**Background**

We are a young company that grew out of a blood-research group. Our partner cardiology laboratories want to see how readily platelets stick to collagen in flowing blood, while it happens and without dyes. They need a mains-powered bench analyser for this. The first ten must reach their users this year, and we expect ten a year after that.

**Goals**

- Run 15 minutes on 1.5 mL of blood, at a wall shear rate of 1,300 per second, within 15 %.
- Rinse the blood path from a buffer bottle into a 250 mL waste bottle.
- Open at least 20 mm above the coated glass, so that gloved fingers can change it.
- Let users replace, without tools, whatever wears out first in pumping the blood.

**Constraints**

- It takes our coated glasses, 24 × 40 × 1 mm, 2 mL microtubes (10.8 mm body, 13 mm collar) and a waste bottle 56 mm square and 100 mm high.
- Bench space is 360 mm wide, 280 mm deep and 240 mm high, waste bottle included; buffer bottle, tube rack and cords don't count.
- One person carries it: 4 kg at most, without bottles.
- Supply is 230 V, at 25 W.
- The blood path holds 0.5 bar.
- A hand may press with 50 N where the sample stands, or push a hand control sideways with 50 N.
- Powered motion never pinches a finger with more than 150 N. After a power cut nothing moves until someone presses start.
- Leaks and spills must not reach mains parts. IEC 61010-1 applies.
- Parts and labour should stay under 4,000 euros a unit.
- The maker is a small instrument workshop. There is no money for moulds or dies, and one fitter builds each unit.

**Design reasoning**

## What 1.5 mL of blood allows

Wall shear in a flat channel is 6Q/(w·h²). A channel 3 mm wide and 0.1 mm high needs 1,300 × 3 × 0.01 / 6 = 6.5 mm³/s, or 0.39 mL/min. Fifteen minutes in one pass would use 5.9 mL, so the blood must circulate.

Halving the height would cut the use to 1.5 mL. But an error of 0.005 mm would then shift the shear by up to 23 %. At 0.1 mm it shifts it by at most (0.1/0.095)² − 1 = 11 %.

## Five choices that set the layout

| Question | Chosen | Why the other loses |
|---|---|---|
| Moving the blood | Roller pump in a loop | A syringe needs 5.9 mL |
| Seeing platelets | Laser totally reflected at the wetted glass | Light shone through meets red cells in the whole 0.1 mm depth; the reflected beam reaches only about 0.0001 mm into the blood |
| Lift motor | Under the deck | On the 216 mm high column, its 34 mm make 250 mm |
| Waste bottle | In the corner of an L-shaped housing | Beside a full box with its right bench tab, its 76 mm tray makes 406 mm |
| Housing | Sintered nylon | A mould costs thousands of euros, spread over ten units |

Both pumps, the optics and the lift stand on one deck. The sloped panel is in front, and supply and main board are below.

## Closing the channel with a known force

A motor pressing directly would turn every error in glass thickness into force. So the chamber hangs in a holder that floats on four springs of 1.07 N/mm. Set from 23 to 16 mm, they carry 4 × 1.07 × 7 = 30 N. Another 3 mm of travel makes 43 N. A glass 0.1 mm thicker adds only 0.4 N.

The O-ring takes an estimated 10 N of this, 18 N with the thickest cord. Half a bar over the groove's 92 mm² takes 4.6 N. At least 20 N still holds the chamber's face on the glass.

The stroke is 27 mm: 24 mm of opening and 3 mm of spring travel. Hard stops lie 0.5 mm beyond each end.

The lift is a bought stepper whose hollow rotor is the nut of a 1.27 mm lead screw. The screw locks itself, so there is no brake. At 0.4 A the motor holds 0.26 × 0.4/1.3 = 0.08 N m. With 30 % efficiency the screw pushes 2π × 0.3 × 0.08/0.00127 = 119 N. More current would seal no better and could break the 150 N limit. The sprung holder also leads the carriage down by 3.5 mm, so a finger meets springs first, and a gap sensor then reverses the lift.

## Light under the glass

A 5 mm Dove prism brings the beam to the glass at 73° from the normal; total reflection against plasma begins near 63°. A 1 mm stop gives a spot 4.2 × 1 mm, inside the 15 × 3 mm channel. The photodiode looks up from below.

Immersion oil fills the 0.1 mm between prism and glass. A moat and a gutter catch the surplus, and a 4 mm hole lets a swab in.

## Two pumps, two ways in

The sample pump squeezes a 3 × 1 mm silicone tube to 1.6 mm, or 1.7 mm with the play taken up: 15 % under its two walls. One turn moves an estimated 60 mm³, so the run needs 6.5 rpm. Six rollers stand 60° apart and the round track spans 80°, so one always closes the tube.

The track is a pivoted shoe, shut by a cam under a lever. Opening it frees the cover, and the tube lifts out with its connectors. The rinse pump has a plain fixed case, which is cheaper; its lid has two screws.

| Axis | Needs | Has |
|---|---|---|
| Lift | 43 N | 75 N rated |
| Lift guide | 120 N under the head's front edge × 44 mm = 5.3 N m, or 278 N across the runner's 19 mm steel body | 1.86 kN runner; its moment rating governs, and is to be checked in the maker's catalogue |
| Sample pump | 0.05 MPa × 60 mm³/2π = 0.0005 N m, plus tube friction, not yet measured | 0.13 N m rated |
| Rinse pump | Mostly tube friction, not yet measured | 0.13 N m rated |

## Ten a year, without moulds

| Pieces | Material | Process and what it asks |
|---|---|---|
| Shell, drip shield, tray | PA12 | Sintered; the shell's screws sit in brass inserts, and slots in both plates take up 0.35 % size scatter |
| Base | 5052 aluminium, 3 mm | Laser cut, tapped in a jig |
| Deck | 6061 aluminium, 3 mm | Laser-cut blank; locating holes milled in one set-up |
| Stage, column, carriage, holder, pump body, shoe, cover | 6061 aluminium | Milled, few set-ups |
| Top and spring plates | C260 brass | Laser cut, drilled |
| Flow chamber | Titanium grade 2 | Milled; face and channel roof ground in one holding |
| Pins, bushes, rollers, cam | 303 steel, bronze, acetal, brass | Turned |
| Rinse case, lid | Acrylic, clear resin | Milled; printed |

Steel for base and deck would add about 300 cm³ × 5.1 g/cm³ = 1.5 kg and break the mass limit. The chamber is titanium because a ground channel roof can't keep a coating, and saline would attack bare aluminium.

Motors, rail, power supply, valves, sensors, prism and laser are bought.

## Keeping liquid off the mains

A 4 mm sponge cord, squeezed by a third, seals the deck's seam. Each pump has a collar round its shaft and a 4 mm drain onto the deck. Over the supply, what still gets through falls on a shield that slopes 3° and drains through the base. Base and deck each have an earth stud.

Motors and valves get 12 V through a self-holding relay. A power cut drops it, and only the start key pulls it in. Each motor has current only while it turns.

A 16-way ribbon serves the head board. The other leads to the deck are about 240 to 300 mm long and hang in drip loops. Three wires follow the moving head in a slack loop, clamped to the carriage.

## Building and servicing

1. Fit feet, tray, supply and main board to the base, then the shell and drip shield.
2. Build the deck on the bench: lift motor, stage, column, carriage and head, then pumps, valves and head board.
3. Stand the deck on its rear edge, plug in its leads, and screw it down.
4. Connect the tubes, lay the glass on a drop of oil, and calibrate the flow by weighing.

The lift motor's screws lie under stage, laser block and column, so changing it means removing all three. I accept that for the low height; dowels put them back in place.

## Check against the brief

| Target | Verdict |
|---|---|
| 360 × 280 × 240 mm | Met: about 345 × 247 × 216 mm, with bench tabs and rear filter |
| 4 kg | Estimated 3.5 kg; to be weighed |
| 15 minutes on 1.5 mL | To be tested; the blood circulates, but about 0.5 mL lies below the needles' tips, so the other 1 mL must fill the loop |
| Shear within 15 % | To be tested; channel height alone gives up to 11 %, and the flow is set for each chamber's gauged height. The rollers' pulses come on top; if the soft tubes don't smooth them enough, the loop needs a damper |
| Rinse into 250 mL | Not yet shown; the operator moves the needles to the bottle by hand, where they hang 17 mm inside its neck, but the rinse pump's flow and friction must be measured |
| 20 mm opening | Met: 24 mm, less 0.2 mm of seal |
| Pump wear without tools | Met for the blood pump's tube; the rinse pump needs a key |
| Glass, microtube, bottle | Met: 25 mm wide stage bed, 11 mm cup bore and 68 mm wide tray take them |
| 25 W at 230 V | To be tested |
| 0.5 bar | To be tested; the force balance leaves 20 N |
| 50 N at the sample | Deck arms see under 50 MPa, even at their countersinks, and yield at about 275 MPa; the inserts' pull-out is to be tested |
| 50 N on the lever | To be tested; two screws hold the analyser to the bench. Cam stem sees about 160 MPa at its flat, against some 310 MPa yield for half-hard C360; the lever's bond and the base inserts' pull-out are to be tested |
| 150 N pinch | Calculated 119 N; to be confirmed by gauge |
| No restart after a power cut | To be tested; the relay is meant to ensure it |
| Spills, IEC 61010-1 | To be tested, also with liquid running down the rear wall: its open vent slots reach below the shield's rim, and need a hood if any gets in to mains parts |
| 4,000 euros | Not costed; sintered housing, laser-cut plates, bought lift and fixed rinse case serve it |
| First ten this year, one fitter a unit | Open; delivery times and the fitter's hours are still to be collected |

The lever's top is 178 mm above the bench, so 50 N there makes 8.9 N m, while the analyser's 34 N, even across the full 214 mm depth of its feet, resists with 7.3 N m at most. Standing free, it would tip or slide. So the base plate has two tabs, 20 mm wide, at the right near the front and at the left near the rear. Each has a 5.5 mm hole, 8 mm outside the housing. Two 5 × 25 mm wood screws are to come in the box, with two 5 mm high sleeves that go between tab and bench; neither is in the model yet. One person can undo them with a screwdriver whose 150 mm blade reaches past the housing.

Even without the weight's help, a push to the front loads the left screw with 8.9/0.138 = 64 N, one to the rear the right screw with 8.9/0.174 = 51 N, and one to either side the far screw with 8.9/0.307 = 29 N. The tab then bends at 64 × 14/(20 × 3²/6) = 30 MPa. The base screw beside it, prised against its boss, pulls its insert with up to 64 × 19/5 = 243 N. Whether the laboratories let their benches be drilled is still to be asked.

Two weak spots remain. Shear depends on a 0.005 mm tolerance. The pumps count steps without an encoder, so a stalled motor shows only in the pressure reading. With blood at about 4 mPa s the channel drops just 1.4 kPa, so it must be proved before release that the ±100 kPa sensor can tell; otherwise the sample pump needs an encoder.

design.py (build123d, millimetres) builds the pieces and their assembly, and ends with product, the parts list, where each made piece names the folder of its shop programs. Its other words: bodies: what moves as one, the first standing still; joins: how the copies of a body hold; joints: a tree, each at 0 in the pose drawn; holds_by: the pair that keeps a setting, or hand, or load; stops: copies that meet at the end of a range; couples: gears, screws, belts and cables; followers: pushed along until they touch; springs: their two ends; cables: drawn only; order: each copy with the way it comes from, and how far; show: about six seconds of the product at work; beside: lies by the product; in_place: wound, tied or threaded where it sits; yearly: how many are made in a year; spec: the ratings, loads, sizes and flows of such a product; turn: leaves its place by turning; drives: what moves each axis; tools: tool points with their payload; unit: two parts of one bought reducer or screw; tolerances: datums, sizes and fits that matter, by piece. Part 1 of 4:

FILE: design.py
"""Microfluidic platelet adhesion analyser.

A motorised head presses a flow chamber on a coated glass, a roller pump circulates blood through it, and a
photodiode reads the laser light that sticking platelets scatter. A second pump rinses the loop.
"""

import math

from build123d import *


UP, DOWN, FRONT, REAR, LEFTWARD, RIGHTWARD = (0, 0, 1), (0, 0, -1), (0, -1, 0), (0, 1, 0), (-1, 0, 0), (1, 0, 0)
LOW, HIGH = (Align.CENTER, Align.CENTER, Align.MIN), (Align.CENTER, Align.CENTER, Align.MAX)
CUT = Mode.SUBTRACT

# Metric screws, by thread diameter
PITCH = {2: 0.4, 2.5: 0.45, 3: 0.5, 4: 0.7, 6: 0.5}  # M6 has the fine pitch
CLEAR = {2: 2.2, 2.5: 2.7, 3: 3.2}
CAP_HEAD = {2: 3.8, 2.5: 4.5, 3: 5.5}
COUNTERBORE = {2: 4.4, 2.5: 5, 3: 6}
SINK = 2.24  # countersunk head, in thread diameters (ISO 10642)
INSERT_D, INSERT_L = 4, 6
DOWEL_D, DOWEL_L = 3, 8
LEAD_IN = 0.4
RUNNING = 0.05  # taken off a shaft that slides or turns in a reamed hole
PRESS, SLIP = -0.02, 0.02  # undersize and oversize reamers for bought dowels

# Housing
PLATE, FOOT_H, FOOT_D = 3, 5, 20
FLOOR_Z, RIM_Z = FOOT_H + PLATE, 120
DECK_Z = RIM_Z + PLATE
LEFT, CONSOLE_LEFT, RIGHT = -215, -105, 100
DECK_FRONT, BACK, LIP_Z = 103, 220, 43
CORNER, WALL = 7, 3
BLEND, BLEND_RUN = 7, 30  # the console's left wall and its rounded edge curve into the rear box, and end inside it
FLANGE_T, BOSS_D, BOSS_H = 5, 10, 12
# A sponge cord, squeezed by a third, seals the deck's seam; it runs inside the lugs and the deck's screws, and outside the slots for the leads.
SEAL_D, SEAL_GROOVE, SEAL_LAND, SEAL_R = 4, (4.4, 2.7), 1.1, 8  # the land lies between the groove and the deck's opening
SEAL_SIDE, SEAL_EDGE, SEAL_BAY, SEAL_JOG_X = 11, 3.7, 12, -117  # how far in it runs at both sides, at front and rear, and there left of its jog
EAR_Y, EAR_W, EAR_T, EAR_H, EAR_HOLE = 160, 18, 5, 18, 2
BASE_INSET, SCREW_INSET = 1, 6
SCATTER = 0.0035  # print and warmth put the shell off size by this share; each plate has one round hole, and slots that point at it
MIDDLE_SCREWS = [(-134, DECK_FRONT + SCREW_INSET), (-120, BACK - SCREW_INSET)]  # they keep the deck flat on its seal
DECK_SCREWS = [(x, y) for x in (RIGHT - SCREW_INSET, LEFT + SCREW_INSET) for y in (DECK_FRONT + SCREW_INSET, BACK - SCREW_INSET)] + MIDDLE_SCREWS
BASE_SCREWS = [(RIGHT - SCREW_INSET, 32), (CONSOLE_LEFT + SCREW_INSET, 32), (RIGHT - SCREW_INSET, 102), (LEFT + SCREW_INSET, 160), (-160, BACK - SCREW_INSET),
    (55, BACK - SCREW_INSET)]
FEET = [(88, 12), (-93, 12), (-199, 22), (-199, 206), (86, 206)]
# Two tabs of the base, each beside a base screw, are screwed to the bench, as a push on the pump's lever would tip the analyser.
BENCH_TABS = [((LEFT - 15, LEFT + 10), (150, 170)), ((RIGHT - 10, RIGHT + 15), (22, 42))]
BENCH_HOLES, BENCH_HOLE = [(LEFT - 8, 160), (RIGHT + 8, 32)], 5.5
VENT_AT, VENT_SLOT, VENT_PITCH, VENT_COUNT = (-60, 72), (3, 50), 10, 22  # rear wall
INTAKE_AT, INTAKE_SLOT, INTAKE_COUNT = (-150, 165), (3, 60), 7  # base
VALVES_AT = (61.5, 151)
BASE_STUD, DECK_STUD, STUD_D, STUD_L = (30, 205), VALVES_AT, 4, 16  # self-clinching earth studs
EARTH_PAD = (12, 0.2)  # spot face round each stud, kept bare of the coat
BASE_TAGS, TAG_T, WASHER_T, NUT_H = (-20, -100, -60), 0.8, 0.5, 3.2  # where the tags to inlet, supply and deck point

# Drip shield; it roofs the supply, reaches under the shell's flange over the inlet, and leads what comes through the deck out through the base
SHIELD_TUCK = 8  # it is lowered this far to the left of its place, and slid under the flange
SHIELD_X, SHIELD_Y, SHIELD_APRON, SHIELD_R = (-100, 92), (124, 212), (46, 111), 8  # the apron reaches forward under the valves' slot
SHIELD_Z, SHIELD_FALL, SHIELD_T, SHIELD_RIM = 50, 3, 2, 8  # its floor at the left edge, and the degrees that it falls toward there
SHIELD_LEGS, LEG_D, LEG_HOLE = [(80, 146), (66, 206), (-93, 133)], 8, 4  # the wide holes take up the print's scatter
DOWNPIPE_AT, DOWNPIPE_D, DOWNPIPE_BORE, DOWNPIPE_HOLE = (-93, 200), 10, 7, 11

# Console panel; u runs across it and v up the slope, from its middle
SLOPE = math.atan2(RIM_Z - LIP_Z, DECK_FRONT)
PANEL = Plane(((CONSOLE_LEFT + RIGHT) / 2, DECK_FRONT / 2, (LIP_Z + RIM_Z) / 2), RIGHTWARD, (0, -math.sin(SLOPE), math.cos(SLOPE)))
OVERLAY, OVERLAY_T, OVERLAY_R = (145, 84), 0.5, 3
WINDOW_AT, WINDOW, DISPLAY_PINS = (-23, 24), (46, 16), 26.5
PANE, PANE_T, DISPLAY_DEPTH = (56, 26), 1, 2  # a smoked pane is bonded on a ledge of the shell, and the overlay laps it by 5 all round
KEYS, KEY, KEY_TRAVEL = [(39, 24), (39, -23), (-5.5, -23)], 12.6, 1
DIAPHRAGM, DIAPHRAGM_T, DIAPHRAGM_HOLE = 22, 0.5, 12.2  # bonded by its rim behind the wall, it grips the key's cap and flexes with it
BONDING_PLAY = 0.3  # round overlay, pane and diaphragms in their recesses
LAMP_AT, LAMP_HOLE, BEZEL_D, BEZEL_L = (-38.5, -23), 6.3, 6, 6
PANEL_DEPTH = 12  # face to circuit board

# Side sockets, y and z
INLET_AT, INLET_CUT, INLET_SCREWS = (179, 35), (47.5, 27.5), 40  # IEC 60320 C14 with fuse and switch
INLET_PINS, INLET_SWITCH = -13.5, 14
USB_AT, USB_BORE, USB_SCREWS = (126, 38), 24, [(-9.5, 12), (9.5, -12)]  # D-size flange

# Circuit boards; a socket is its place on the board, its ways, and 1 on top or -1 underneath
BOARD_T, BOARD_R, XH_PITCH, XH_H, XH_MATED = 1.6, 2, 2.5, 7, 9.8
MAIN_AT, MAIN_BOARD, STANDOFF_H = (-25, 83), (140, 76), 8  # the row of sockets lies under the deck's opening
MAIN_HOLES = [(u, v) for u in (-65, 65) for v in (-33, 33)] + [(-8, 22)]
RIBBON, RIBBON_PITCH, RIBBON_Z, IDC = 16, 1.27, 10.5, (28, 8.9, 9.1)
MAIN_SOCKETS = {"sample": (-54.5, 32, 4, 1), "lift": (-39.5, 32, 5, 1), "head": (-17, 32, RIBBON, 1), "panel": (7, 32, 6, 1),
                "rinse": (23.5, 32, 4, 1), "buffer": (35, 32, 2, 1), "vent": (44, 32, 2, 1), "supply": (54.5, 32, 3, 1)}  # lift and supply fit no other
NANO_AT, NANO_H = (46, -15), 4
PANEL_BOARD = (124, 80)
PANEL_HOLES = [(u, v) for u in (-58, 12, 58) for v in (-35, 35)]
PANEL_SOCKETS = {"main": (0, -8, 6, -1)}
HEAD_BOARD_AT, HEAD_BOARD, HEAD_TAB = (-43, 146, 147), (72, 31), (32, 17)
POST_U, POST_V, POST = (28, 68), (5, 26), 6
HEAD_SOCKETS = {"main": (54.5, -11.5, RIBBON, 1), "diode": (57, -3.5, 2, -1), "gap": (39, 26, 3, -1), "laser": (37, 13, 2, 1),
                "service": (54.5, 27, 6, 1), "spare": (52, 20, 4, 1)}
BARRIERS, PRESSURE_AT = [(17, 27.5), (17, 3)], (54, 9)  # the flag trips them 1 under the head's top position and 0.5 over the glass
SUPPLY_AT, SUPPLY, SUPPLY_HOLES = (-35, 168), (99, 82, 30), [(-26, 0), (29, 0)]  # LRS-50 case
TERMINAL_X, TERMINAL_Z, TERMINALS = 41, 17, [-33 + 9.5 * k for k in range(5)]  # +V, -V, earth, N, L

# NEMA 17 motors under the deck
MOTOR, MOTOR_L, MOTOR_CAP, PILOT_D, SHAFT_D, SHAFT_L, SHAFT_FLAT = 42.3, 34, 8, 22, 5, 24, 2
MOTOR_HOLES = [(x, y) for x in (-15.5, 15.5) for y in (-15.5, 15.5)]
ROTOR_D, MOTOR_BEARING, SHAFT_ROOM = 22, (16, 5), 7
SPIGOT_H = 0.8  # pilots the stage and both pumps in the deck's motor bores
SCREW_D, SCREW_LEAD, SCREW_L, SCREW_STUD = 6.35, 1.27, 92, 6  # lead screw

# Optical stage, about the middle of the channel, heights above the deck
HEAD_X, HEAD_Y, LIFT_Y = -85, 150, 25
HEAD_W, HEAD_D = 42, 38
BED_W, BED_H, STAGE_LEFT, STAGE_BACK, STEP_Y, STEP_H = 25, 15, -30, 39, 16, 19
STAGE_RELIEF = 0.5  # stage and laser block each have their own dowels, and stand this far apart
NOTCH = (10, 9, 8)  # the gutter drains into it
GLASS, PRISM_L, PRISM = (24, 40, 1), 21.1, 5  # the glass stands 5 out at the front, for the fingers; 5 mm Dove prism
# The glass is tilted, tucked under two short lips with its rear corners, and laid down on the oil like a cover slip; the lips peel it off the rising chamber.
LIP, LIP_Y, LIP_GAP, GLASS_TILT = (1.5, 1), (11, 13, 15), 0.5, 5  # a lip's width and thickness; where its ramp begins and ends, and its rear end
OIL_GAP = 0.1  # the prism lies this far under the bed, and immersion oil couples it to the glass
PRISM_Z, PRISM_SEAT, PRISM_PLAY, SEAT_RELIEF = BED_H - OIL_GAP - PRISM, 1, 0.05, (8.4, 3.2)
WELL_W, TRAP_X = 9, -21  # a moat round the prism keeps the oil in its gap; its covered end traps the beam
GUTTER_X, GUTTER_Z, SWAB_AT, SWAB_D = (6, 11), 9.4, (8.5, 11.5), 4  # a gutter under the prism's entry face, and a way in for a swab
BEAM_Z, BEAM_STOP = BED_H - 1.8, (1, 1.5)  # stopped to 1 and meeting the glass at 73 degrees, the beam lights 4.2 x 1 of the channel
DIODE_BORE, DIODE_Z, DIODE_H, DIODE_FLANGE, DIODE_SEAT, APERTURE = 5, 8, 5, (5.5, 0.5), 8, 3  # TO-18; the seat takes flange and tab
STAGE_SCREWS, STAGE_DOWEL, STOP_AT = [(-24, -12), (-4, -12), (-25, 33)], (-25, 20), (-8, 25)  # screws and dowel under the stage, the stop in its top
GUIDE_W, GUIDE_L, BLOCK_H, GUIDE_SCREWS, GUIDE_HOLE = 10.5, 34, 23, [(-17.5, -15), (-17.5, 11)], (-17.5, -2)
LASER_RIGHT, LASER_FOOT, LASER_LOCK_X, LASER_TOP_HOLES = 43, 4, 33, [(16, -15), (16, 2)]
LASER_SCREWS, LASER_DOWELS = [(40, -13), (40, 13)], [(27, -13), (27, 13)]
SLEEVE_D, SLEEVE_L, SLEEVE_NECK, SLEEVE_COLLAR = 12, 20, (14, 7), (18, 7)
LASER_D, LASER_L, LASER_SEAT, BEAM_HOLE = 8, 34, 20, 4

# Lift and head
COLUMN, COLUMN_Y, COLUMN_H, COLUMN_POCKET = 28, 40, 90, (18, 62, 17)
COLUMN_SCREWS, COLUMN_DOWELS = [(x, y) for x in (-9, 9) for y in (11, 22)], [(0, 6), (0, 22)]
CAP_SCREWS, CAP_TAB = [(-9, 14), (9, 14)], (12, 8)
RAIL_L, RAIL_H, RAIL_PITCH, RUNNER_L, RUNNER_HOLES = 70, 10, 20, 29, [(x, z) for x in (-7.5, 7.5) for z in (-5, 5)]  # size 9 rail
RAIL_Z, RUNNER_Z = COLUMN_H - RAIL_L / 2, 75
RAIL_SCREWS = [RAIL_Z + RAIL_PITCH * (k - 1.5) for k in range(4)]
WIRE_CLAMP, WIRE_CLAMP_Y, WIRE_CLAMP_SCREWS, WIRE_GROOVE = (2.5, 5, 13.5), 22.5, (-6.5, -11), (0.7, 3.6, -2.6)  # heights under the top plate
STROKE, OVERTRAVEL, RISE = 27, 3.5, COLUMN_H - RUNNER_Z - RUNNER_L / 2
FALL = STROKE + RISE  # both hard stops lie 0.5 beyond the working stroke
CHAMBER_Z, CHAMBER, CHAMBER_FLANGE, REBATE = 40, (24, 34, 12), (33, 4), 2
CHAMBER_NOSE = (20, 2.5)  # lands on the glass between the lips
CHANNEL, PORTS, PORT_D, PORT_WALL, PORT_L, PORT_SEAT = (15, 3, 0.1), [(-6.5, 0), (6.5, 0)], 1.6, 0.4, 15, 8  # the channel lies along the beam
CHANNEL_TOL = 0.005  # plus or minus on the channel's height, which sets the shear rate
# The O-ring is the channel's side wall: stretched 6% round its roof, and bedded in silicone adhesive.
CORD, GROOVE_W, GROOVE_DEPTH = 1, 1.3, 0.8  # of the springs' 43 N it takes 10 (18 with the thickest cord), and 0.5 bar takes 5
CHAMBER_SCREWS = [(-14, 3), (14, -6)]  # they fit one way round only
SCREW_WAY, SENSOR_WAY, SENSOR_WAY_AT = 5, 4, (16, 4)  # holes in the top plate: two pass the chamber's screws, one lies over the gap sensor
HOLDER_Z, HOLDER_H, FORK_W, FORK_BACK = CHAMBER_Z + CHAMBER[2] - REBATE, 15, 21, 10
PINS, PIN_D, PIN_HEAD, PIN_ROOM, PIN_SEAT = [(x, y) for x in (-16, 16) for y in (-14, 14)], 4, (5.5, 1.5), 6, 8
PIN_PLAY = 0.15  # takes up the pins' scatter, and lets the chamber lie flat on the glass
PIN_SOCKET, PIN_PILOT = (2, 2), (2.1, 3)  # a 2 mm hexagon key holds the pin while its screw is turned
# Greased bronze bushes reach up inside the springs. With 22 of guide the float jams only at a friction over 0.5 at its sides, and 0.3 at its feelers' ends.
GUIDE_BUSH_D, GUIDE_BUSH_L, GUIDE_BUSH_FLANGE, GUIDE_BUSH_SEAT, GUIDE_BUSH_PRESS = 5, 22, (7, 1), (7.5, 1.2), 0.04
SPRING_D, SPRING_WIRE, SPRING_L, SPRING_FREE, SPRING_COILS = 6.5, 0.6, 16, 23, 6
SPRING_Z = HOLDER_Z + HOLDER_H + PLATE
TOP_Z = SPRING_Z + SPRING_L
# The sprung holder reaches back on both sides of the carriage, and leads it down by the float's whole travel, so that it meets a finger first.
FEELER_X, FEELER_BACK, FEELER_EDGE, FEELER_ROOM = 13.5, 31, 3, (11.5, 16.5)  # the left feeler, and the carriage's waist between the two
CARRIAGE_Z = HOLDER_Z + OVERTRAVEL
CARRIAGE, CARRIAGE_SCREWS, CARRIAGE_SEAT = (36, 10, TOP_Z - CARRIAGE_Z), [(-14, 26), (14, 26)], 5.5
SENSOR_SCREWS = [(9.5, -14), (9.5, 14)]
FLAG_T, FLAG_H, FLAG_FOOT, FLAG_BLADE, FLAG_Y, FLAG_Z, FLAG_HOLE = 1, 11, 13, 16, 13.5, 48, (-8, 7)
FLAG_ROOT, FLAG_TONGUE = 8, (2.5, 4.5)  # only this tongue enters the light barriers

# Both pumps; with the play of rollers and shoe taken up, a 3 x 1 silicone tube is squeezed 15 to 18% under its two walls
TUBE_D, TUBE_BORE, OCCLUSION = 3, 1, 1.6  # squeezed height
ROLLER_D, ROLLER_BORE, ROLLER_L, ROLLER_ROOM, ROLLER_EDGE = 8, 3.1, 7.6, 8, 0.3
UNION_WALL, UNION_WAIST, UNION_SLOT = 3, 4, 4.2  # a tube drops in from above with its two unions, and tongues of the cover keep them down
COLLAR_D, SUMP_Z, DRAIN_D, DRAIN_Z = 11, 2.9, 4, 5  # a leak runs round the shaft's collar and out through a drain
PUMP_AT, PUMP_X, PUMP_Y, PUMP_H, PUMP_FLOOR = (-162, 181), (-23, 36), (-28, 31), 20, 8
PUMP_POCKET, PUMP_SUMP, PUMP_SCREW_SEAT = ((-20.5, 34.5), (PUMP_Y[0] + UNION_WALL, 27)), 31, 3.5
PUMP_TRACK, PUMP_ROLLERS, PUMP_TUBE_Z = 17.5, 6, 16
# The tube drops in past the rotor's upper flange. The foot, which reaches to 0.3 from the track, and a ring under the cover keep it on the rollers.
PUMP_ROTOR = dict(foot=2 * (PUMP_TRACK - 0.3), flange=28.6, foot_h=3, hub=15, top_h=3, lock_h=7.5)
COVER_RING = (38, 0.5)
COVER_BOSS, COVER_EDGE, COVER_RECESS, COVER_PLAY = (36, 3), 2.5, (30, 3), 0.3
SHOE_PIVOT, SHOE_R, SHOE_TAIL, SHOE_ARC, SHOE_LEAD, SHOE_H = (-12, 21.5), 23, (21, -22.5), 80, 25, 11
PIVOT_D, PIVOT_L, PIVOT_ABOVE = 4, 20, 1.5  # its end locates the cover
CAM_AT, CAM_D, CAM_THROW, CAM_STEM, CAM_H, CAM_BELOW, CAM_ABOVE, CAM_FLAT = (27.5, -17.5), 9.2, 1.9, 5, 11.8, 5, 11.2, (1.8, 7)
CAM_OVER = 0.3  # the eccentric goes this far past dead centre, and the shoe then holds it against the rib
CAM_PAST = math.degrees(math.asin(CAM_OVER / CAM_THROW))
SHOE_LUG, SPRING_RIB = (30.5, -4, 6), (24.6, CAM_AT[1] + CAM_D / 2 + CAM_OVER, -7)  # its x, and from y to y; the rib stops the shoe
RETURN_X, RETURN_D, RETURN_WIRE, RETURN_L, RETURN_FREE, RETURN_COILS = 27, 4, 0.4, 11, 17.5, 8  # spring that opens the shoe
LEVER = {0: (9, 8.6, 0), 8: (8.6, 8.2, 0), 31: (6.5, 3, 1)}  # its section and lean at each height
TOE, TOE_ANGLE = (11.5, 3, 14), 135  # a fin on one side shows the lever's state, and locks the cover while the shoe is shut
BRIDGE_X, BRIDGE_Y, BRIDGE_SCREWS = (22.5, PUMP_X[1]), (PUMP_Y[0], -6.5), [(33, -25), (33, -10)]  # keeps the cam when the cover is off
REST_PIN, REST_D, KEY_HOLE = (21, 10), 3, 3.5
RINSE_AT, RINSE_FLANGE, RINSE_FLANGE_H, RINSE_EAR, RINSE_RECESS = (16, 174), 39, 8, 9, (23.6, 2.5)
RINSE_CASE, RINSE_CASE_H, RINSE_TRACK, RINSE_ROLLERS, RINSE_TUBE_Z = 32, 10, 13.5, 3, 5
RINSE_BACK, RINSE_BLOCK, RINSE_MOUTH = 19, 35, 31  # the block that carries the ports, and the room in it
RINSE_ROOF, RINSE_DOME, RINSE_KNOB, RINSE_RING, PRINTED_PLAY = 2, (27.6, 6.5), (9, 1.5), (21, 19, 0.5), 0.25
RINSE_ROTOR = dict(foot=20.6, flange=20.6, foot_h=3, hub=7.4, top_h=5, lock_h=13.5)
RINSE_EARS, RINSE_SCREWS, RINSE_LUG = [MOTOR_HOLES[0], MOTOR_HOLES[3]], [(-17, 0), (17, 0)], (5.6, 2)

# Valves, bracket and openings of the deck
VALVE, VALVE_HOLES, VALVE_PORTS, VALVE_SEAM = (12.4, 47, 15), (-15, 15), (4.5, 10.5), 12
VALVES = [(VALVES_AT[0] + side * (VALVE[0] / 2 + 0.1), VALVES_AT[1]) for side in (-1, 1)]
BARB_WALL, BARB_THREAD, BARB_HEX = 6, 4, 10
BRACKET_AT, BRACKET, BRACKET_PORTS, BRACKET_PORT_Z, BRACKET_SCREWS = (69, 206), (36, BARB_WALL, 19), (-11, 7), 10.5, (-2, 14)
BRACKET_NOTCH = (-10, 12, 0.8)  # from x to x, and its depth
VENT_FILTER_AT = (76, 236, 84)  # lets air into the loop and no liquid out
WIRE_SLOT_AT, WIRE_SLOT = (VALVES_AT[0], 115), (22, 6)
RIBBON_SLOT_AT, RIBBON_SLOT = (HEAD_BOARD_AT[0] + BOARD_T + RIBBON_Z, HEAD_BOARD_AT[1] + HEAD_SOCKETS["main"][0]), (27, 8)  # passes the plug
GROMMET_AT, GROMMET_D, DIODE_HOLE, DIODE_LEAD = (-63, 203), 8, 5, 2

# Sample station and bottles
STATION_X, STATION_FRONT, STATION_T = (LEFT + 1, -134), 66, 6
ARM_W, ARM_FRONT, ARM_SCREWS = (11, 14), 73, [(x, y) for x in (-209, -141) for y in (80, 93)]
FORK_AT, FORK, FORK_SLOT = (-175, 51), (24, 15), 7.5
FORK_SEAT = (7.5, 8.7)  # how far in, and across; the needle holder drops in from above and can't pass the slot
CUP_AT, CUP_D, CUP_H, CUP_BORE, CUP_SPIGOT = (-171, 79), 15, 13, 11, 13  # bore takes a 2 mL microtube
CUP_BEAD, CUP_NOSE = 0.3, 1.7  # snaps under the plate
PROBE_AT, PROBE_HEAD, PROBE_SHANK, PROBE_RECESS = (-123, 91, 84.5), (14, 6), (8.5, 10), (6, 8)  # the shank ends 2.5 over 1.5 mL of blood
NEEDLE_D, NEEDLE_WALL, NEEDLE_L, NEEDLE_PITCH, NEEDLE_ABOVE = 1.2, 0.2, 40, 4, 5
FLUTE_D, FLUTE_COUNT = 3, 8
WASTE_AT, WASTE_W, BUFFER_AT, RACK_AT = (-173, 50), 56, (19, 260), (-26, -44.5)
TRAY_H, TRAY_FLOOR, TRAY_LIP, TRAY_SCREWS = 10, 3, 4, [(-173, 35), (-173, 70)]
TRAY_X, TRAY_Y = (-211, -135), (4, WASTE_AT[1] + WASTE_W / 2 + TRAY_LIP)  # the rear lip stops the bottle clear of the microtube
RACK, RACK_PITCH, RACK_OFFSET = (210, 71, 26), 13, -3


def facing(x, y, z, way=UP):
    """A place whose z axis points along way."""
    return Location(Plane((x, y, z), RIGHTWARD if way[0] == 0 else REAR, way))


def spots(points, z, way=UP, about=(0, 0)):
    return [facing(about[0] + x, about[1] + y, z, way) for x, y in points]


def shifted(points, about):
    return [(about[0] + x, about[1] + y) for x, y in points]


def ring(radius, count):
    return [(radius * math.cos(2 * math.pi * k / count), radius * math.sin(2 * math.pi * k / count)) for k in range(count)]


def roller_places(track, count):
    return ring(track - OCCLUSION - ROLLER_D / 2, count)


def slab(xs, ys, zs, mode=Mode.ADD):
    with Locations((sum(xs) / 2, sum(ys) / 2, sum(zs) / 2)):
        Box(xs[1] - xs[0], ys[1] - ys[0], zs[1] - zs[0], mode=mode)


def patch(xs, ys, radius=0, mode=Mode.ADD):
    with Locations((sum(xs) / 2, sum(ys) / 2)):
        if radius:
            RectangleRounded(xs[1] - xs[0], ys[1] - ys[0], radius, mode=mode)
        else:
            Rectangle(xs[1] - xs[0], ys[1] - ys[0], mode=mode)


def boss(d, height, places):
    with Locations(*places):
        Cylinder(d / 2, height, align=LOW)


def drill(d, depth, places):
    with Locations(*places):
        Cylinder(d / 2, depth, align=HIGH, mode=CUT)


def tap(size, depth, places):
    """A blind thread, drilled two pitches deeper."""
    drill(size, depth, places)
    drill(size - PITCH[size], depth + 2 * PITCH[size], places)


def cone_mouth(d, mouth, places):
    with Locations(*places):
        Cone(d / 2, mouth / 2, (mouth - d) / 2, align=HIGH, mode=CUT)


def ream(d, depth, places):
    drill(d, depth, places)
    cone_mouth(d, d + 2 * LEAD_IN, places)


def countersink(size, depth, places):
    drill(CLEAR[size], depth, places)
    cone_mouth(CLEAR[size], SINK * size, places)


def counterbore(size, depth, sunk, places):
    drill(CLEAR[size], depth, places)
    drill(COUNTERBORE[size], sunk, places)


def spigot(x=0, y=0):
    with Locations((x, y, 0)):
        Cylinder((PILOT_D - RUNNING) / 2, SPIGOT_H, align=HIGH)


def half_section(*points):
    """The outline of a turned piece, as radius and height."""
    with BuildSketch(Plane.XZ) as section:
        Polygon(*points, align=None)
    return section.sketch


def corners(sketch, *points):
    return [v for v in sketch.vertices() if any(math.dist((v.X, v.Y), p) < 0.01 for p in points)]


# ---------------------------------------------------------------- housing


def housing_body(inset):
    """Console and rear box, drawn smaller by inset."""
    left, right, wall = CONSOLE_LEFT + inset, RIGHT - inset, DECK_FRONT + inset
    with BuildPart() as console:
        with BuildSketch(Plane.XY.offset(FLOOR_Z)) as plan:
            patch((left, right), (inset, BACK - inset))
            patch((left - BLEND_RUN, left), (wall, wall + BLEND_RUN))
            fillet(corners(plan, (left, wall)), BLEND + inset)
        extrude(amount=2 * RIM_Z)
        split(bisect_by=PANEL.offset(-inset), keep=Keep.BOTTOM)
        edges = console.faces().filter_by(PANEL)[0].edges().filter_by(lambda e: e.center().Y < wall + 0.01 or e.center().X > right - 0.01)
        uprights = console.edges().filter_by(Axis.Z).filter_by(lambda e: e.center().Y < inset + 0.01 or e.center().X > right - 0.01)
        fillet([*edges, *uprights], CORNER - inset)
        split(bisect_by=Plane.XY.offset(RIM_Z), keep=Keep.BOTTOM)
    with BuildPart() as body:
        with BuildSketch(Plane.XY.offset(FLOOR_Z)):
            patch((LEFT + inset, 0), (DECK_FRONT + inset, BACK - inset), CORNER - inset)
        extrude(amount=RIM_Z - FLOOR_Z)
        add(console.part)
    return body.part


def seal_outline(inset=0):
    """What the deck seal's centre line encloses, drawn smaller by inset."""
    left, right, step = LEFT + SEAL_SIDE, RIGHT - SEAL_SIDE, SEAL_JOG_X + SEAL_BAY - SEAL_EDGE
    half = [(left, SEAL_BAY), (SEAL_JOG_X, SEAL_BAY), (step, SEAL_EDGE), (right, SEAL_EDGE)]
    with BuildSketch() as outline:
        Polygon(*[(x, DECK_FRONT + y) for x, y in half], *[(x, BACK - y) for x, y in half[::-1]], align=None)
        fillet(outline.vertices(), SEAL_R)
        if inset:
            offset(amount=-inset)
    return outline.sketch


def slot_lines(screws):
    """For all screws but the first: the middle of its slot, and the way from there to one end."""
    return [(Vector(at), (Vector(at) - Vector(screws[0])) * SCATTER) for at in screws[1:]]


def screw_slots(screws, width):
    with BuildSketch(Plane.XY.offset(PLATE)) as slots:
        for at, half in slot_lines(screws):
            with Locations(at):
                SlotCenterToCenter(2 * half.length, width, rotation=math.degrees(math.atan2(half.Y, half.X)))
    return slots.sketch


def on_panel(points, depth=0, way=UP):
    return [PANEL.location * facing(u, v, -depth, way) for u, v in points]


def on_wall(about, points, x=RIGHT, way=RIGHTWARD):
    return [facing(x, about[0] + y, about[1] + z, way) for y, z in points]


INLET_HOLES = [(0, -INLET_SCREWS / 2), (0, INLET_SCREWS / 2)]
EARS = [(LEFT, LEFT + EAR_T), (RIGHT - EAR_T, RIGHT)]


def make_shell():
    groove = [seal_outline(side * SEAL_GROOVE[0] / 2) for side in (-1, 1)]
    with BuildPart() as room:
        add(housing_body(WALL))
        slab((LEFT, RIGHT), (0, BACK), (RIM_Z - FLANGE_T, RIM_Z), CUT)
        extrude(Pos(0, 0, RIM_Z) * seal_outline(SEAL_GROOVE[0] / 2 + SEAL_LAND), amount=-2 * FLANGE_T)
    with BuildPart() as shell:
        add(housing_body(0))
        add(room.part, mode=CUT)
        boss(BOSS_D, BOSS_H, spots(BASE_SCREWS, FLOOR_Z))
        boss(BOSS_D - 1, BOSS_H - 1, [facing(x, y, RIM_Z - 1, DOWN) for x, y in DECK_SCREWS if y > DECK_FRONT + SCREW_INSET or x < 0])
        with BuildPart(mode=Mode.PRIVATE) as corner:  # this boss ends in the rounded edge of the slope
            boss(BOSS_D, BOSS_H, [facing(RIGHT - SCREW_INSET - 1, DECK_FRONT + SCREW_INSET + 1, RIM_Z, DOWN)])
            add(housing_body(0.5), mode=Mode.INTERSECT)
        add(corner.part)
        drill(INSERT_D, INSERT_L + 2, spots(BASE_SCREWS, FLOOR_Z, DOWN) + spots(DECK_SCREWS, RIM_Z))
        with BuildSketch(Plane.XY.offset(RIM_Z)):
            add(groove[0])
            add(groove[1], mode=CUT)
        extrude(amount=-SEAL_GROOVE[1], mode=CUT)
        for xs in EARS:  # two pierced lugs stand through the deck
            with BuildSketch(Plane.YZ.offset(xs[0])) as ear:
                patch((EAR_Y - EAR_W / 2, EAR_Y + EAR_W / 2), (RIM_Z, RIM_Z + EAR_H))
                fillet(ear.vertices().group_by(Axis.Y)[-1], 2)
                with Locations((EAR_Y, DECK_Z + (EAR_H - PLATE) / 2)):
                    Circle(EAR_HOLE / 2, mode=CUT)
            extrude(amount=EAR_T)
        # panel
        boss(8, PANEL_DEPTH - WALL + 1, on_panel(PANEL_HOLES, PANEL_DEPTH))
        drill(INSERT_D, INSERT_L + 2, on_panel(PANEL_HOLES, PANEL_DEPTH, DOWN))
        with BuildSketch(PANEL):
            RectangleRounded(*(v + 2 * BONDING_PLAY for v in OVERLAY), OVERLAY_R + BONDING_PLAY)
        extrude(amount=-OVERLAY_T, mode=CUT)
        with BuildSketch(PANEL):
            with Locations(WINDOW_AT):
                RectangleRounded(*(v + 2 * BONDING_PLAY for v in PANE), OVERLAY_R + BONDING_PLAY)
        extrude(amount=-OVERLAY_T - PANE_T, mode=CUT)
        with BuildSketch(PANEL.offset(DIAPHRAGM_T - WALL)):
            with Locations(*KEYS):
                RectangleRounded(DIAPHRAGM + 2 * BONDING_PLAY, DIAPHRAGM + 2 * BONDING_PLAY, OVERLAY_R + BONDING_PLAY)
        extrude(amount=-2 * DIAPHRAGM_T, mode=CUT)
        with BuildSketch(PANEL):
            with Locations(WINDOW_AT):
                Rectangle(WINDOW[0] + 4, WINDOW[1] + 4)
            with Locations(*KEYS):
                Rectangle(KEY + 0.8, KEY + 0.8)
            with Locations(LAMP_AT):
                Circle(LAMP_HOLE / 2)
        extrude(amount=-WALL - 0.5, mode=CUT)
        # sockets and vents
        with BuildSketch(Plane.YZ.offset(RIGHT)):
            with Locations(INLET_AT):
                RectangleRounded(*INLET_CUT, 2)
            with Locations(USB_AT):
                Circle(USB_BORE / 2)
            with Locations(*shifted(INLET_HOLES, INLET_AT), *shifted(USB_SCREWS, USB_AT)):
                Circle(1.7)
        extrude(amount=-WALL, mode=CUT)
        with BuildSketch(Plane.XZ.offset(-BACK)):
            with Locations(VENT_AT):
                with GridLocations(VENT_PITCH, 0, VENT_COUNT, 1):
                    SlotOverall(VENT_SLOT[1], VENT_SLOT[0], rotation=90)
        extrude(amount=WALL, mode=CUT)
    return shell.part


def make_overlay():
    with BuildPart() as overlay:
        with BuildSketch():
            RectangleRounded(*OVERLAY, OVERLAY_R)
            with Locations(WINDOW_AT):
                RectangleRounded(*WINDOW, 0.5, mode=CUT)
            with Locations(*KEYS):
                RectangleRounded(KEY + 0.8, KEY + 0.8, 0.5, mode=CUT)
            with Locations(LAMP_AT):
                Circle(LAMP_HOLE / 2, mode=CUT)
        extrude(amount=OVERLAY_T)
    return overlay.part


def make_display_pane():
    with BuildPart() as pane:
        with BuildSketch():
            RectangleRounded(*PANE, OVERLAY_R)
        extrude(amount=PANE_T)
    return pane.part


def make_key_diaphragm():
    with BuildPart() as diaphragm:
        with BuildSketch():
            RectangleRounded(DIAPHRAGM, DIAPHRAGM, OVERLAY_R)
            RectangleRounded(DIAPHRAGM_HOLE, DIAPHRAGM_HOLE, DIAPHRAGM_T / 2, mode=CUT)
        extrude(amount=DIAPHRAGM_T)
    return diaphragm.part


BASE_TAPS = FEET + TRAY_SCREWS + shifted(MAIN_HOLES, MAIN_AT)


def base_outline():
    """The base plate with its tongue under the tray, its tabs for the bench, and the air intake."""
    left, right, back, front = LEFT + BASE_INSET, RIGHT - BASE_INSET, BACK - BASE_INSET, DECK_FRONT + BASE_INSET
    with BuildSketch() as outline:
        Polygon((right, BASE_INSET), (right, back), (left, back), (left, front), (TRAY_X[0], front - 10), (TRAY_X[0], TRAY_Y[0]), (TRAY_X[1], TRAY_Y[0]),
                (TRAY_X[1], front), (CONSOLE_LEFT + BASE_INSET, front), (CONSOLE_LEFT + BASE_INSET, BASE_INSET), align=None)
        fillet(corners(outline, (TRAY_X[0], TRAY_Y[0]), (TRAY_X[1], front)), 2)
        fillet(corners(outline, (CONSOLE_LEFT + BASE_INSET, front)), BLEND + BASE_INSET)
        fillet(corners(outline, (right, BASE_INSET), (right, back), (left, back), (TRAY_X[1], TRAY_Y[0]), (CONSOLE_LEFT + BASE_INSET, BASE_INSET)),
            CORNER - BASE_INSET)
        for xs, ys in BENCH_TABS:
            patch(xs, ys, 5)
        fillet(corners(outline, *[(x, y) for x, (_, ys) in zip((left, right), BENCH_TABS) for y in ys]), 2.5)
        with Locations(INTAKE_AT):
            with GridLocations(VENT_PITCH, 0, INTAKE_COUNT, 1):
                SlotOverall(INTAKE_SLOT[1], INTAKE_SLOT[0], rotation=90, mode=CUT)
    return outline.sketch


def make_base():
    with BuildPart() as base:
        extrude(base_outline(), amount=PLATE)
        drill(3, PLATE, spots(BASE_TAPS, PLATE))
        drill(CLEAR[3], PLATE, spots(SUPPLY_HOLES, PLATE, about=SUPPLY_AT))
        drill(LEG_HOLE, PLATE, spots(SHIELD_LEGS, PLATE))
        drill(DOWNPIPE_HOLE, PLATE, spots([DOWNPIPE_AT], PLATE))
        drill(BENCH_HOLE, PLATE, spots(BENCH_HOLES, PLATE))
        drill(STUD_D, PLATE, spots([BASE_STUD], PLATE))
        drill(*EARTH_PAD, spots([BASE_STUD], PLATE))
        drill(CLEAR[3], PLATE, spots(BASE_SCREWS[:1], PLATE))
        extrude(screw_slots(BASE_SCREWS, CLEAR[3] + 0.2), amount=-PLATE, mode=CUT)
    return base.part


def shield_outline(inset):
    left, right, front, back = SHIELD_X[0] + inset, SHIELD_X[1] - inset, SHIELD_Y[0] + inset, SHIELD_Y[1] - inset
    step, apron = (v + inset for v in SHIELD_APRON)
    with BuildSketch() as outline:
        Polygon((left, front), (step, front), (step, apron), (right, apron), (right, back), (left, back), align=None)
        fillet(corners(outline, (left, front), (right, apron), (right, back), (left, back)), SHIELD_R - inset)
        fillet(corners(outline, (step, front), (step, apron)), SHIELD_R / 2)
    return outline.sketch


def make_drip_shield():
    floor = Plane((SHIELD_X[0], 0, SHIELD_Z)).rotated((0, -SHIELD_FALL, 0))
    with BuildPart() as room:
        extrude(shield_outline(SHIELD_T), amount=RIM_Z)
        split(bisect_by=floor, keep=Keep.TOP)
    with BuildPart() as shield:
        extrude(shield_outline(0), amount=RIM_Z)
        split(bisect_by=floor.offset(-SHIELD_T), keep=Keep.TOP)
        boss(LEG_D, RIM_Z - FLOOR_Z, spots(SHIELD_LEGS, FLOOR_Z))
        boss(DOWNPIPE_D, RIM_Z, spots([DOWNPIPE_AT], FOOT_H - 1))
        chamfer(shield.edges().group_by(Axis.Z)[0], LEAD_IN)
        split(bisect_by=floor.offset(SHIELD_RIM), keep=Keep.BOTTOM)
        add(room.part, mode=CUT)
        drill(DOWNPIPE_BORE, RIM_Z, spots([DOWNPIPE_AT], RIM_Z))
        drill(INSERT_D, INSERT_L + 2, spots(SHIELD_LEGS, FLOOR_Z, DOWN))
    return shield.part


def make_tray():
    with BuildPart() as tray:
        with BuildSketch() as outline:
            patch(TRAY_X, TRAY_Y)
            fillet(corners(outline, (TRAY_X[1], TRAY_Y[0])), CORNER - BASE_INSET)
            fillet(corners(outline, (TRAY_X[0], TRAY_Y[0])), 2)
        extrude(amount=TRAY_H)
        slab((TRAY_X[0] + TRAY_LIP, TRAY_X[1] - TRAY_LIP), (TRAY_Y[0], TRAY_Y[1] - TRAY_LIP), (TRAY_FLOOR, TRAY_H), CUT)
        countersink(3, TRAY_FLOOR, spots(TRAY_SCREWS, TRAY_FLOOR))
        drill(5, 1.2, spots([FEET[2]], 0, DOWN))  # room for the tip of the foot's screw
    return tray.part


HEAD_AT, LIFT_AT, COLUMN_AT = (HEAD_X, HEAD_Y), (HEAD_X, HEAD_Y + LIFT_Y), (HEAD_X, HEAD_Y + COLUMN_Y)
POSTS = [(HEAD_BOARD_AT[0] - POST / 2, HEAD_BOARD_AT[1] + u) for u in POST_U]
DECK_DOWELS = shifted([STAGE_DOWEL] + LASER_DOWELS, HEAD_AT) + shifted(COLUMN_DOWELS, COLUMN_AT)
UNDER_M3 = shifted(STAGE_SCREWS, HEAD_AT) + shifted(COLUMN_SCREWS, COLUMN_AT) + POSTS
UNDER_BRACKET = [(BRACKET_AT[0] + x, BRACKET_AT[1]) for x in BRACKET_SCREWS]
UNDER_M2 = [(x, y + along) for x, y in VALVES for along in VALVE_HOLES]


def make_deck():
    inner = (LEFT + ARM_W[0], STATION_X[1] - ARM_W[1])
    with BuildPart() as deck:
        with BuildSketch() as outline:
            Polygon((RIGHT, DECK_FRONT), (RIGHT, BACK), (LEFT, BACK), (LEFT, ARM_FRONT), (inner[0], ARM_FRONT), (inner[0], DECK_FRONT), (inner[1], DECK_FRONT),
                    (inner[1], ARM_FRONT), (STATION_X[1], ARM_FRONT), (STATION_X[1], DECK_FRONT), align=None)
            fillet(corners(outline, (RIGHT, DECK_FRONT), (RIGHT, BACK), (LEFT, BACK)), CORNER)
            fillet([v for v in outline.vertices() if v.Y < DECK_FRONT + 0.1 and v.X < STATION_X[1] + 0.1], 2.5)
            for x0, x1 in EARS:
                patch((x0 - 2.5, x1 + 1.5) if x0 < 0 else (x0 - 0.5, x1 + 2.5), (EAR_Y - EAR_W / 2 - 1.5, EAR_Y + EAR_W / 2 + 1.5), 2.2, CUT)
            with Locations(WIRE_SLOT_AT):
                SlotOverall(*WIRE_SLOT, mode=CUT)
            with Locations(RIBBON_SLOT_AT):
                RectangleRounded(*RIBBON_SLOT, 1.5, rotation=90, mode=CUT)
            with Locations(GROMMET_AT):
                Circle(GROMMET_D / 2, mode=CUT)
        extrude(amount=PLATE)
        ream(PILOT_D, PLATE, spots([PUMP_AT, LIFT_AT, RINSE_AT], PLATE))  # NEMA 17 pilots
        ream(DOWEL_D + PRESS, PLATE, spots(DECK_DOWELS, PLATE))
        drill(CLEAR[3], PLATE, spots(shifted(MOTOR_HOLES, PUMP_AT) + shifted(RINSE_EARS, RINSE_AT), PLATE))
        drill(2.5, PLATE, spots(LASER_SCREWS, PLATE, about=HEAD_AT))
        drill(DIODE_HOLE, PLATE, spots([HEAD_AT], PLATE))
        drill(STUD_D, PLATE, spots([DECK_STUD], PLATE))
        drill(*EARTH_PAD, spots([DECK_STUD], 0, DOWN))
        countersink(3, PLATE, spots(DECK_SCREWS[:1] + ARM_SCREWS + shifted(MOTOR_HOLES, LIFT_AT), PLATE) + spots(UNDER_M3 + UNDER_BRACKET, 0, DOWN))
        countersink(2, PLATE, spots(UNDER_M2, 0, DOWN))
        extrude(screw_slots(DECK_SCREWS, CLEAR[3]), amount=-PLATE, mode=CUT)
        extrude(screw_slots(DECK_SCREWS, SINK * 3), amount=(CLEAR[3] - SINK * 3) / 2, taper=45, mode=CUT)
    return deck.part


# ---------------------------------------------------------------- sample station


def make_sample_plate():
    x, tip = FORK_AT
    with BuildPart() as plate:
        with BuildSketch() as outline:
            patch(STATION_X, (STATION_FRONT, DECK_FRONT - 0.5), 2)
            patch((x - FORK[0] / 2, x + FORK[0] / 2), (tip, tip + FORK[1]))
            patch((x - FORK_SLOT / 2, x + FORK_SLOT / 2), (tip, tip + FORK_SEAT[0]), mode=CUT)
            with Locations((x, tip + FORK_SEAT[0])):  # parks the needle holder over the waste bottle
                Circle(FORK_SEAT[1] / 2, mode=CUT)
            fillet(outline.vertices().group_by(Axis.Y)[0], 3)
            fillet(corners(outline, (x - FORK[0] / 2, STATION_FRONT), (x + FORK[0] / 2, STATION_FRONT)), 3.5)
        extrude(amount=STATION_T)
        with BuildSketch(Plane.XY.offset(STATION_T)):  # seats for the deck's arms
            patch((LEFT - 10, LEFT + ARM_W[0] + 0.3), (ARM_FRONT - 0.3, DECK_FRONT + 10), 2.7)
            patch((STATION_X[1] - ARM_W[1] - 0.3, STATION_X[1] + 10), (ARM_FRONT - 0.3, DECK_FRONT + 10), 2.7)
            patch((LEFT - 10, LEFT + ARM_W[0] + 3), (DECK_FRONT - 3, DECK_FRONT + 10), 2.7)
            patch((STATION_X[1] - ARM_W[1] - 3, STATION_X[1] + 10), (DECK_FRONT - 3, DECK_FRONT + 10), 2.7)
        extrude(amount=-PLATE, mode=CUT)
        drill(CLEAR[3], PLATE, spots(ARM_SCREWS, PLATE))
        ream(CUP_SPIGOT, STATION_T, spots([CUP_AT], STATION_T))
    return plate.part


def make_sample_cup():
    bore, seat, outside = CUP_BORE / 2, (CUP_SPIGOT - RUNNING) / 2, CUP_D / 2
    bead, catch, end = CUP_SPIGOT / 2 + CUP_BEAD, -STATION_T - RUNNING, -STATION_T - CUP_NOSE
    with BuildPart() as cup:
        revolve(half_section((bore, end), (seat - 0.2, end), (bead, end + 1.2), (bead, catch), (seat, catch), (seat, 0), (outside, 0),
                             (outside, CUP_H - LEAD_IN), (outside - LEAD_IN, CUP_H), (bore + LEAD_IN, CUP_H), (bore, CUP_H - LEAD_IN)), Axis.Z)
    return cup.part


NEEDLES = [(-NEEDLE_PITCH / 2, 0), (NEEDLE_PITCH / 2, 0)]
FLUTES = ring(PROBE_HEAD[0] / 2 + 0.5, FLUTE_COUNT)
PROBE_H = PROBE_SHANK[1] + PROBE_HEAD[1]


def make_needle_holder():
    shank, head = PROBE_SHANK[0] / 2, PROBE_HEAD[0] / 2
    with BuildPart() as holder:
        revolve(half_section((0, 0), (shank - 0.5, 0), (shank, 0.5), (shank, PROBE_SHANK[1]), (head, PROBE_SHANK[1]), (head, PROBE_H - 0.5),
            (head - 0.5, PROBE_H), (0, PROBE_H)), Axis.Z)
        drill(FLUTE_D, PROBE_HEAD[1], spots(FLUTES, PROBE_H))  # for the fingers
        drill(*PROBE_RECESS, spots([(0, 0)], 0, DOWN))
        drill(NEEDLE_D + 0.05, PROBE_H, spots(NEEDLES, PROBE_H))
    return holder.part


def make_sleeve(d, wall, length):
    with BuildPart() as tube:
        Cylinder(d / 2, length, align=LOW)
        Cylinder(d / 2 - wall, length, align=LOW, mode=CUT)
    return tube.part


def make_needle():
    return make_sleeve(NEEDLE_D, NEEDLE_WALL, NEEDLE_L)


def make_port_tube():
    return make_sleeve(PORT_D, PORT_WALL, PORT_L)


# ---------------------------------------------------------------- optics


def make_stage():
    right, front, stop = BED_W / 2 - STAGE_RELIEF, -HEAD_D / 2, PRISM - PRISM_L / 2 - PRISM_SEAT
    with BuildPart() as stage:
        slab((STAGE_LEFT, right), (front, STAGE_BACK), (0, BED_H))
        slab((STAGE_LEFT, right), (STEP_Y, STAGE_BACK), (BED_H, STEP_H))  # the glass is pushed back against this step
        spigot(0, LIFT_Y)
        with BuildSketch(Plane.XY.offset(BED_H)):
            patch((right - NOTCH[0], right + 10), (front - 10, front + NOTCH[1]), 2.5)
        extrude(amount=-NOTCH[2], mode=CUT)
        with BuildSketch(Plane.XY.offset(BED_H)):
            patch((TRAP_X, right + 10), (-WELL_W / 2, WELL_W / 2), 2.2)
        extrude(amount=PRISM_Z + PRISM_SEAT - BED_H, mode=CUT)
        with BuildSketch(Plane.XY.offset(BED_H)):  # the prism is bonded with its exit face against the edge of this seat
            patch((stop, SWAB_AT[0]), (-PRISM / 2 - PRISM_PLAY, PRISM / 2 + PRISM_PLAY))
            with Locations((stop + SEAT_RELIEF[1] / 2, 0)):
                SlotOverall(*SEAT_RELIEF, rotation=90)
        extrude(amount=PRISM_Z - BED_H, mode=CUT)
        with BuildSketch(Plane.XY.offset(BED_H)):  # a sill at its end keeps the oil out of the gap to the laser block
            patch(GUTTER_X, (-WELL_W / 2, WELL_W / 2), 2.2)
        extrude(amount=GUTTER_Z - BED_H, mode=CUT)
        drill(SWAB_D, -front - NOTCH[1], [facing(SWAB_AT[0], front + NOTCH[1], SWAB_AT[1], FRONT)])
        drill(APERTURE, BED_H, spots([(0, 0)], BED_H))
        drill(DIODE_BORE, DIODE_Z + 0.3, spots([(0, 0)], 0, DOWN))
        drill(DIODE_SEAT, DIODE_Z - DIODE_H + DIODE_FLANGE[1], spots([(0, 0)], 0, DOWN))
        drill(SHAFT_ROOM, STEP_H + SPIGOT_H, spots([(0, LIFT_Y)], STEP_H))  # lead screw
        tap(2.5, 5, spots(GUIDE_SCREWS, BED_H))
        tap(3, 8, spots([STOP_AT], STEP_H))
        tap(3, 7, spots(STAGE_SCREWS, 0, DOWN))
        ream(DOWEL_D + SLIP, 6, spots([STAGE_DOWEL], 0, DOWN))
    return stage.part


LIP_UNDER = BED_H + GLASS[2] + LIP_GAP


def glass_lip(side, z):
    """A lip at the rear of the bed's left (-1) or right (1) wall."""
    wall, edge, (ramp, front, rear) = side * BED_W / 2, side * (BED_W / 2 - LIP[0]), LIP_Y
    with BuildSketch(Plane.XY.offset(z)) as lip:
        Polygon(*[(wall, ramp), (wall, rear), (edge, rear), (edge, front)][::side], align=None)
    extrude(lip.sketch, amount=LIP[1])

def make_guide_block():
    height = BLOCK_H - BED_H
    with BuildPart() as block:
        slab((-BED_W / 2 - GUIDE_W, -BED_W / 2), (-HEAD_D / 2, GUIDE_L - HEAD_D / 2), (0, height))
        glass_lip(-1, LIP_UNDER - BED_H)
        counterbore(2.5, height, 4, spots(GUIDE_SCREWS, height))
        drill(COUNTERBORE[2.5], height - 2, spots([GUIDE_HOLE], height))
        drill(APERTURE, GUIDE_W / 2, [facing(-BED_W / 2, GUIDE_HOLE[1], height / 2, RIGHTWARD)])  # traps light from the glass's edge
    return block.part


def make_laser_block():
    mouth = [facing(LASER_RIGHT, 0, BEAM_Z, RIGHTWARD)]
    with BuildPart() as block:
        slab((BED_W / 2, LASER_RIGHT), (-HEAD_D / 2, HEAD_D / 2), (0, BLOCK_H))
        glass_lip(1, LIP_UNDER)
        drill(2, 4, spots(LASER_TOP_HOLES, BLOCK_H))
        with BuildSketch(Plane.XY.offset(BLOCK_H)):
            with Locations(*shifted(LASER_SCREWS, (5, 0))):
                SlotCenterToCenter(10, 5.4)
        extrude(amount=LASER_FOOT - BLOCK_H, mode=CUT)
        drill(CLEAR[2.5], LASER_FOOT, spots(LASER_SCREWS, LASER_FOOT))
        ream(SLEEVE_D, SLEEVE_L + 2, mouth)
        drill(BEAM_HOLE, LASER_RIGHT - BED_W / 2, mouth)
        drill(2.5, BLOCK_H - BEAM_Z, spots([(LASER_LOCK_X, 0)], BLOCK_H))
        ream(DOWEL_D + SLIP, 6, spots(LASER_DOWELS, 0, DOWN))
    return block.part


SLEEVE_OUT = SLEEVE_NECK[1] + SLEEVE_COLLAR[1]
SLEEVE_LOCK = SLEEVE_OUT - SLEEVE_COLLAR[1] / 2


def make_laser_sleeve():
    """It is turned in its seat until the laser's pointing error lies along the channel, and then locked."""
    shank, neck, collar = (SLEEVE_D - RUNNING) / 2, SLEEVE_NECK[0] / 2, SLEEVE_COLLAR[0] / 2
    with BuildPart() as sleeve:
        revolve(half_section((0, -SLEEVE_L), (shank - 0.5, -SLEEVE_L), (shank, 0.5 - SLEEVE_L), (shank, 0), (neck, 0), (neck, SLEEVE_NECK[1]),
            (collar, SLEEVE_NECK[1]),
                             (collar, SLEEVE_OUT - 1), (collar - 1, SLEEVE_OUT), (0, SLEEVE_OUT)), Axis.Z)
        ream(LASER_D, LASER_SEAT, spots([(0, 0)], SLEEVE_OUT))
        drill(APERTURE, SLEEVE_OUT + SLEEVE_L - BEAM_STOP[1], spots([(0, 0)], SLEEVE_OUT))
        drill(*BEAM_STOP, spots([(0, 0)], -SLEEVE_L, DOWN))
        drill(3, collar, [facing(collar, 0, SLEEVE_LOCK, RIGHTWARD)])
    return sleeve.part


# ---------------------------------------------------------------- lift and head


def make_column():
    with BuildPart() as column:
        slab((-COLUMN / 2, COLUMN / 2), (0, COLUMN), (0, COLUMN_H))
        with BuildSketch(Plane.XZ.offset(-COLUMN)):
            with Locations((0, COLUMN_H / 2)):
                RectangleRounded(*COLUMN_POCKET[:2], 4.5)
        extrude(amount=COLUMN_POCKET[2], mode=CUT)
        tap(3, 7, [facing(0, 0, z, FRONT) for z in RAIL_SCREWS] + spots(COLUMN_SCREWS, 0, DOWN))
        tap(2.5, 6, spots(CAP_SCREWS, COLUMN_H))
        ream(DOWEL_D + SLIP, 6, spots(COLUMN_DOWELS, 0, DOWN))
    return column.part


def make_column_cap():
    with BuildPart() as cap:
        with BuildSketch() as outline:
            patch((-COLUMN / 2, COLUMN / 2), (0, COLUMN))
            patch((-CAP_TAB[0] / 2, CAP_TAB[0] / 2), (-CAP_TAB[1], 0))  # upper stop of the lift
            fillet(corners(outline, (-CAP_TAB[0] / 2, 0), (CAP_TAB[0] / 2, 0)), 3.5)
        extrude(amount=PLATE)
        countersink(2.5, PLATE, spots(CAP_SCREWS, PLATE))
    return cap.part


WIRE_CLAMP_TAPS = [(WIRE_CLAMP_Y - LIFT_Y, CARRIAGE[2] + z) for z in WIRE_CLAMP_SCREWS]
CARRIAGE_TAPS, DOWEL_OUT = shifted(CARRIAGE_SCREWS, (0, -LIFT_Y)), PLATE - 0.5


def make_carriage_block():
    width, thick, height = CARRIAGE
    with BuildPart() as block:
        with BuildSketch(Plane.XZ):
            patch((-width / 2, width / 2), (0, height))
            patch((-width, -FEELER_ROOM[0]), (-height, FEELER_ROOM[1]), 3.2, CUT)
            patch((FEELER_ROOM[0], width), (-height, FEELER_ROOM[1]), 3.2, CUT)
        extrude(amount=thick / 2, both=True)
        counterbore(3, thick, thick - CARRIAGE_SEAT, [facing(x, -thick / 2, RUNNER_Z - CARRIAGE_Z + z, FRONT) for x, z in RUNNER_HOLES])
        tap(2.5, 6.5, spots(CARRIAGE_TAPS, height))
        ream(DOWEL_D + PRESS, DOWEL_L - DOWEL_OUT, spots([(0, 0)], height))  # places the channel over the beam
        tap(2, 4.5, [facing(width / 2, y, z, RIGHTWARD) for y, z in WIRE_CLAMP_TAPS])
        tap(4, SCREW_STUD + 2, spots([(0, 0)], 0, DOWN))
    return block.part


def make_wire_clamp():
    """It squeezes the gap sensor's three wires against the carriage block."""
    (thick, width, height), (deep, wide, middle) = WIRE_CLAMP, WIRE_GROOVE
    with BuildPart() as clamp:
        slab((0, thick), (-width / 2, width / 2), (-height, 0))
        slab((0, deep), (-width / 2, width / 2), (middle - wide / 2, middle + wide / 2), CUT)
        drill(CLEAR[2] + 0.2, thick, [facing(thick, 0, z, RIGHTWARD) for z in WIRE_CLAMP_SCREWS])
    return clamp.part


def make_top_plate():
    back = LIFT_Y + CARRIAGE[1] / 2
    with BuildPart() as plate:
        with BuildSketch() as outline:
            Rectangle(HEAD_W, HEAD_D)
            patch((-CARRIAGE[0] / 2, CARRIAGE[0] / 2), (HEAD_D / 2, back))
            fillet(corners(outline, (-CARRIAGE[0] / 2, HEAD_D / 2), (CARRIAGE[0] / 2, HEAD_D / 2)), 2.5)
            fillet(outline.vertices().group_by(Axis.Y)[0], 1)
        extrude(amount=PLATE)
        drill(CLEAR[2.5], PLATE, spots(CARRIAGE_SCREWS, PLATE))
        drill(CLEAR[2], PLATE, spots(PINS[2:] + SENSOR_SCREWS, PLATE))
        countersink(2, PLATE, spots(PINS[:2], PLATE))
        drill(SCREW_WAY, PLATE, spots(CHAMBER_SCREWS, PLATE))
        drill(SENSOR_WAY, PLATE, spots([SENSOR_WAY_AT], PLATE))
        ream(DOWEL_D + SLIP, PLATE, spots([(0, LIFT_Y)], 0, DOWN))
    return plate.part


def fork_outline():
    """Holder and spring plate are open to the front, for the tubes."""
    with BuildSketch() as outline:
        Rectangle(HEAD_W, HEAD_D)
        patch((-FORK_W / 2, FORK_W / 2), (-HEAD_D, FORK_BACK), 3.5, CUT)
    return outline.sketch


def make_spring_plate():
    with BuildPart() as plate:
        extrude(fork_outline(), amount=PLATE)
        drill(GUIDE_BUSH_D + 0.2, PLATE, spots(PINS, PLATE))
        drill(CLEAR[2.5], PLATE, spots(CHAMBER_SCREWS, PLATE))
    return plate.part


FLAG_SCREW = (HEAD_W / 2, FLAG_Y + FLAG_HOLE[0], FLAG_Z + FLAG_HOLE[1])


def make_holder():
    with BuildPart() as holder:
        with BuildSketch() as outline:
            add(fork_outline())
            patch((-HEAD_W / 2, HEAD_W / 2), (HEAD_D / 2, FEELER_BACK))
            patch((-FEELER_X, FEELER_X), (HEAD_D / 2, 2 * FEELER_BACK), 3.2, CUT)
            fillet(corners(outline, (-HEAD_W / 2, FEELER_BACK), (HEAD_W / 2, FEELER_BACK)), FEELER_EDGE)
        extrude(amount=HOLDER_H)
        slab((-CHAMBER_FLANGE[0] / 2 - 0.1, CHAMBER_FLANGE[0] / 2 + 0.1), (-HEAD_D / 2, CHAMBER[1] - HEAD_D / 2 + 0.1), (0, REBATE), CUT)
        drill(PIN_ROOM, HOLDER_H, spots(PINS, HOLDER_H))
        drill(*GUIDE_BUSH_SEAT, spots(PINS, HOLDER_H))
        drill(CLEAR[2.5], HOLDER_H, spots(CHAMBER_SCREWS, HOLDER_H))
        tap(2.5, 5, [facing(*FLAG_SCREW[:2], FLAG_SCREW[2] - HOLDER_Z, RIGHTWARD)])
    return holder.part


PIN_L, GUIDE_BUSH_SHANK = TOP_Z - HOLDER_Z - PIN_SEAT, HOLDER_H - GUIDE_BUSH_SEAT[1] - PIN_SEAT


def make_guide_bush():
    """Its shank is pressed into the holder, and its flange lies under the spring plate."""
    bore, shank, stem, flange = PIN_D / 2, (PIN_ROOM + GUIDE_BUSH_PRESS) / 2, GUIDE_BUSH_D / 2, GUIDE_BUSH_FLANGE[0] / 2
    low, high = GUIDE_BUSH_SHANK, GUIDE_BUSH_SHANK + GUIDE_BUSH_FLANGE[1]
    with BuildPart() as bush:
        revolve(half_section((bore, 0), (shank - LEAD_IN, 0), (shank, LEAD_IN), (shank, low), (flange, low), (flange, high), (stem, high),
                             (stem, GUIDE_BUSH_L), (bore, GUIDE_BUSH_L)), Axis.Z)
    return bush.part
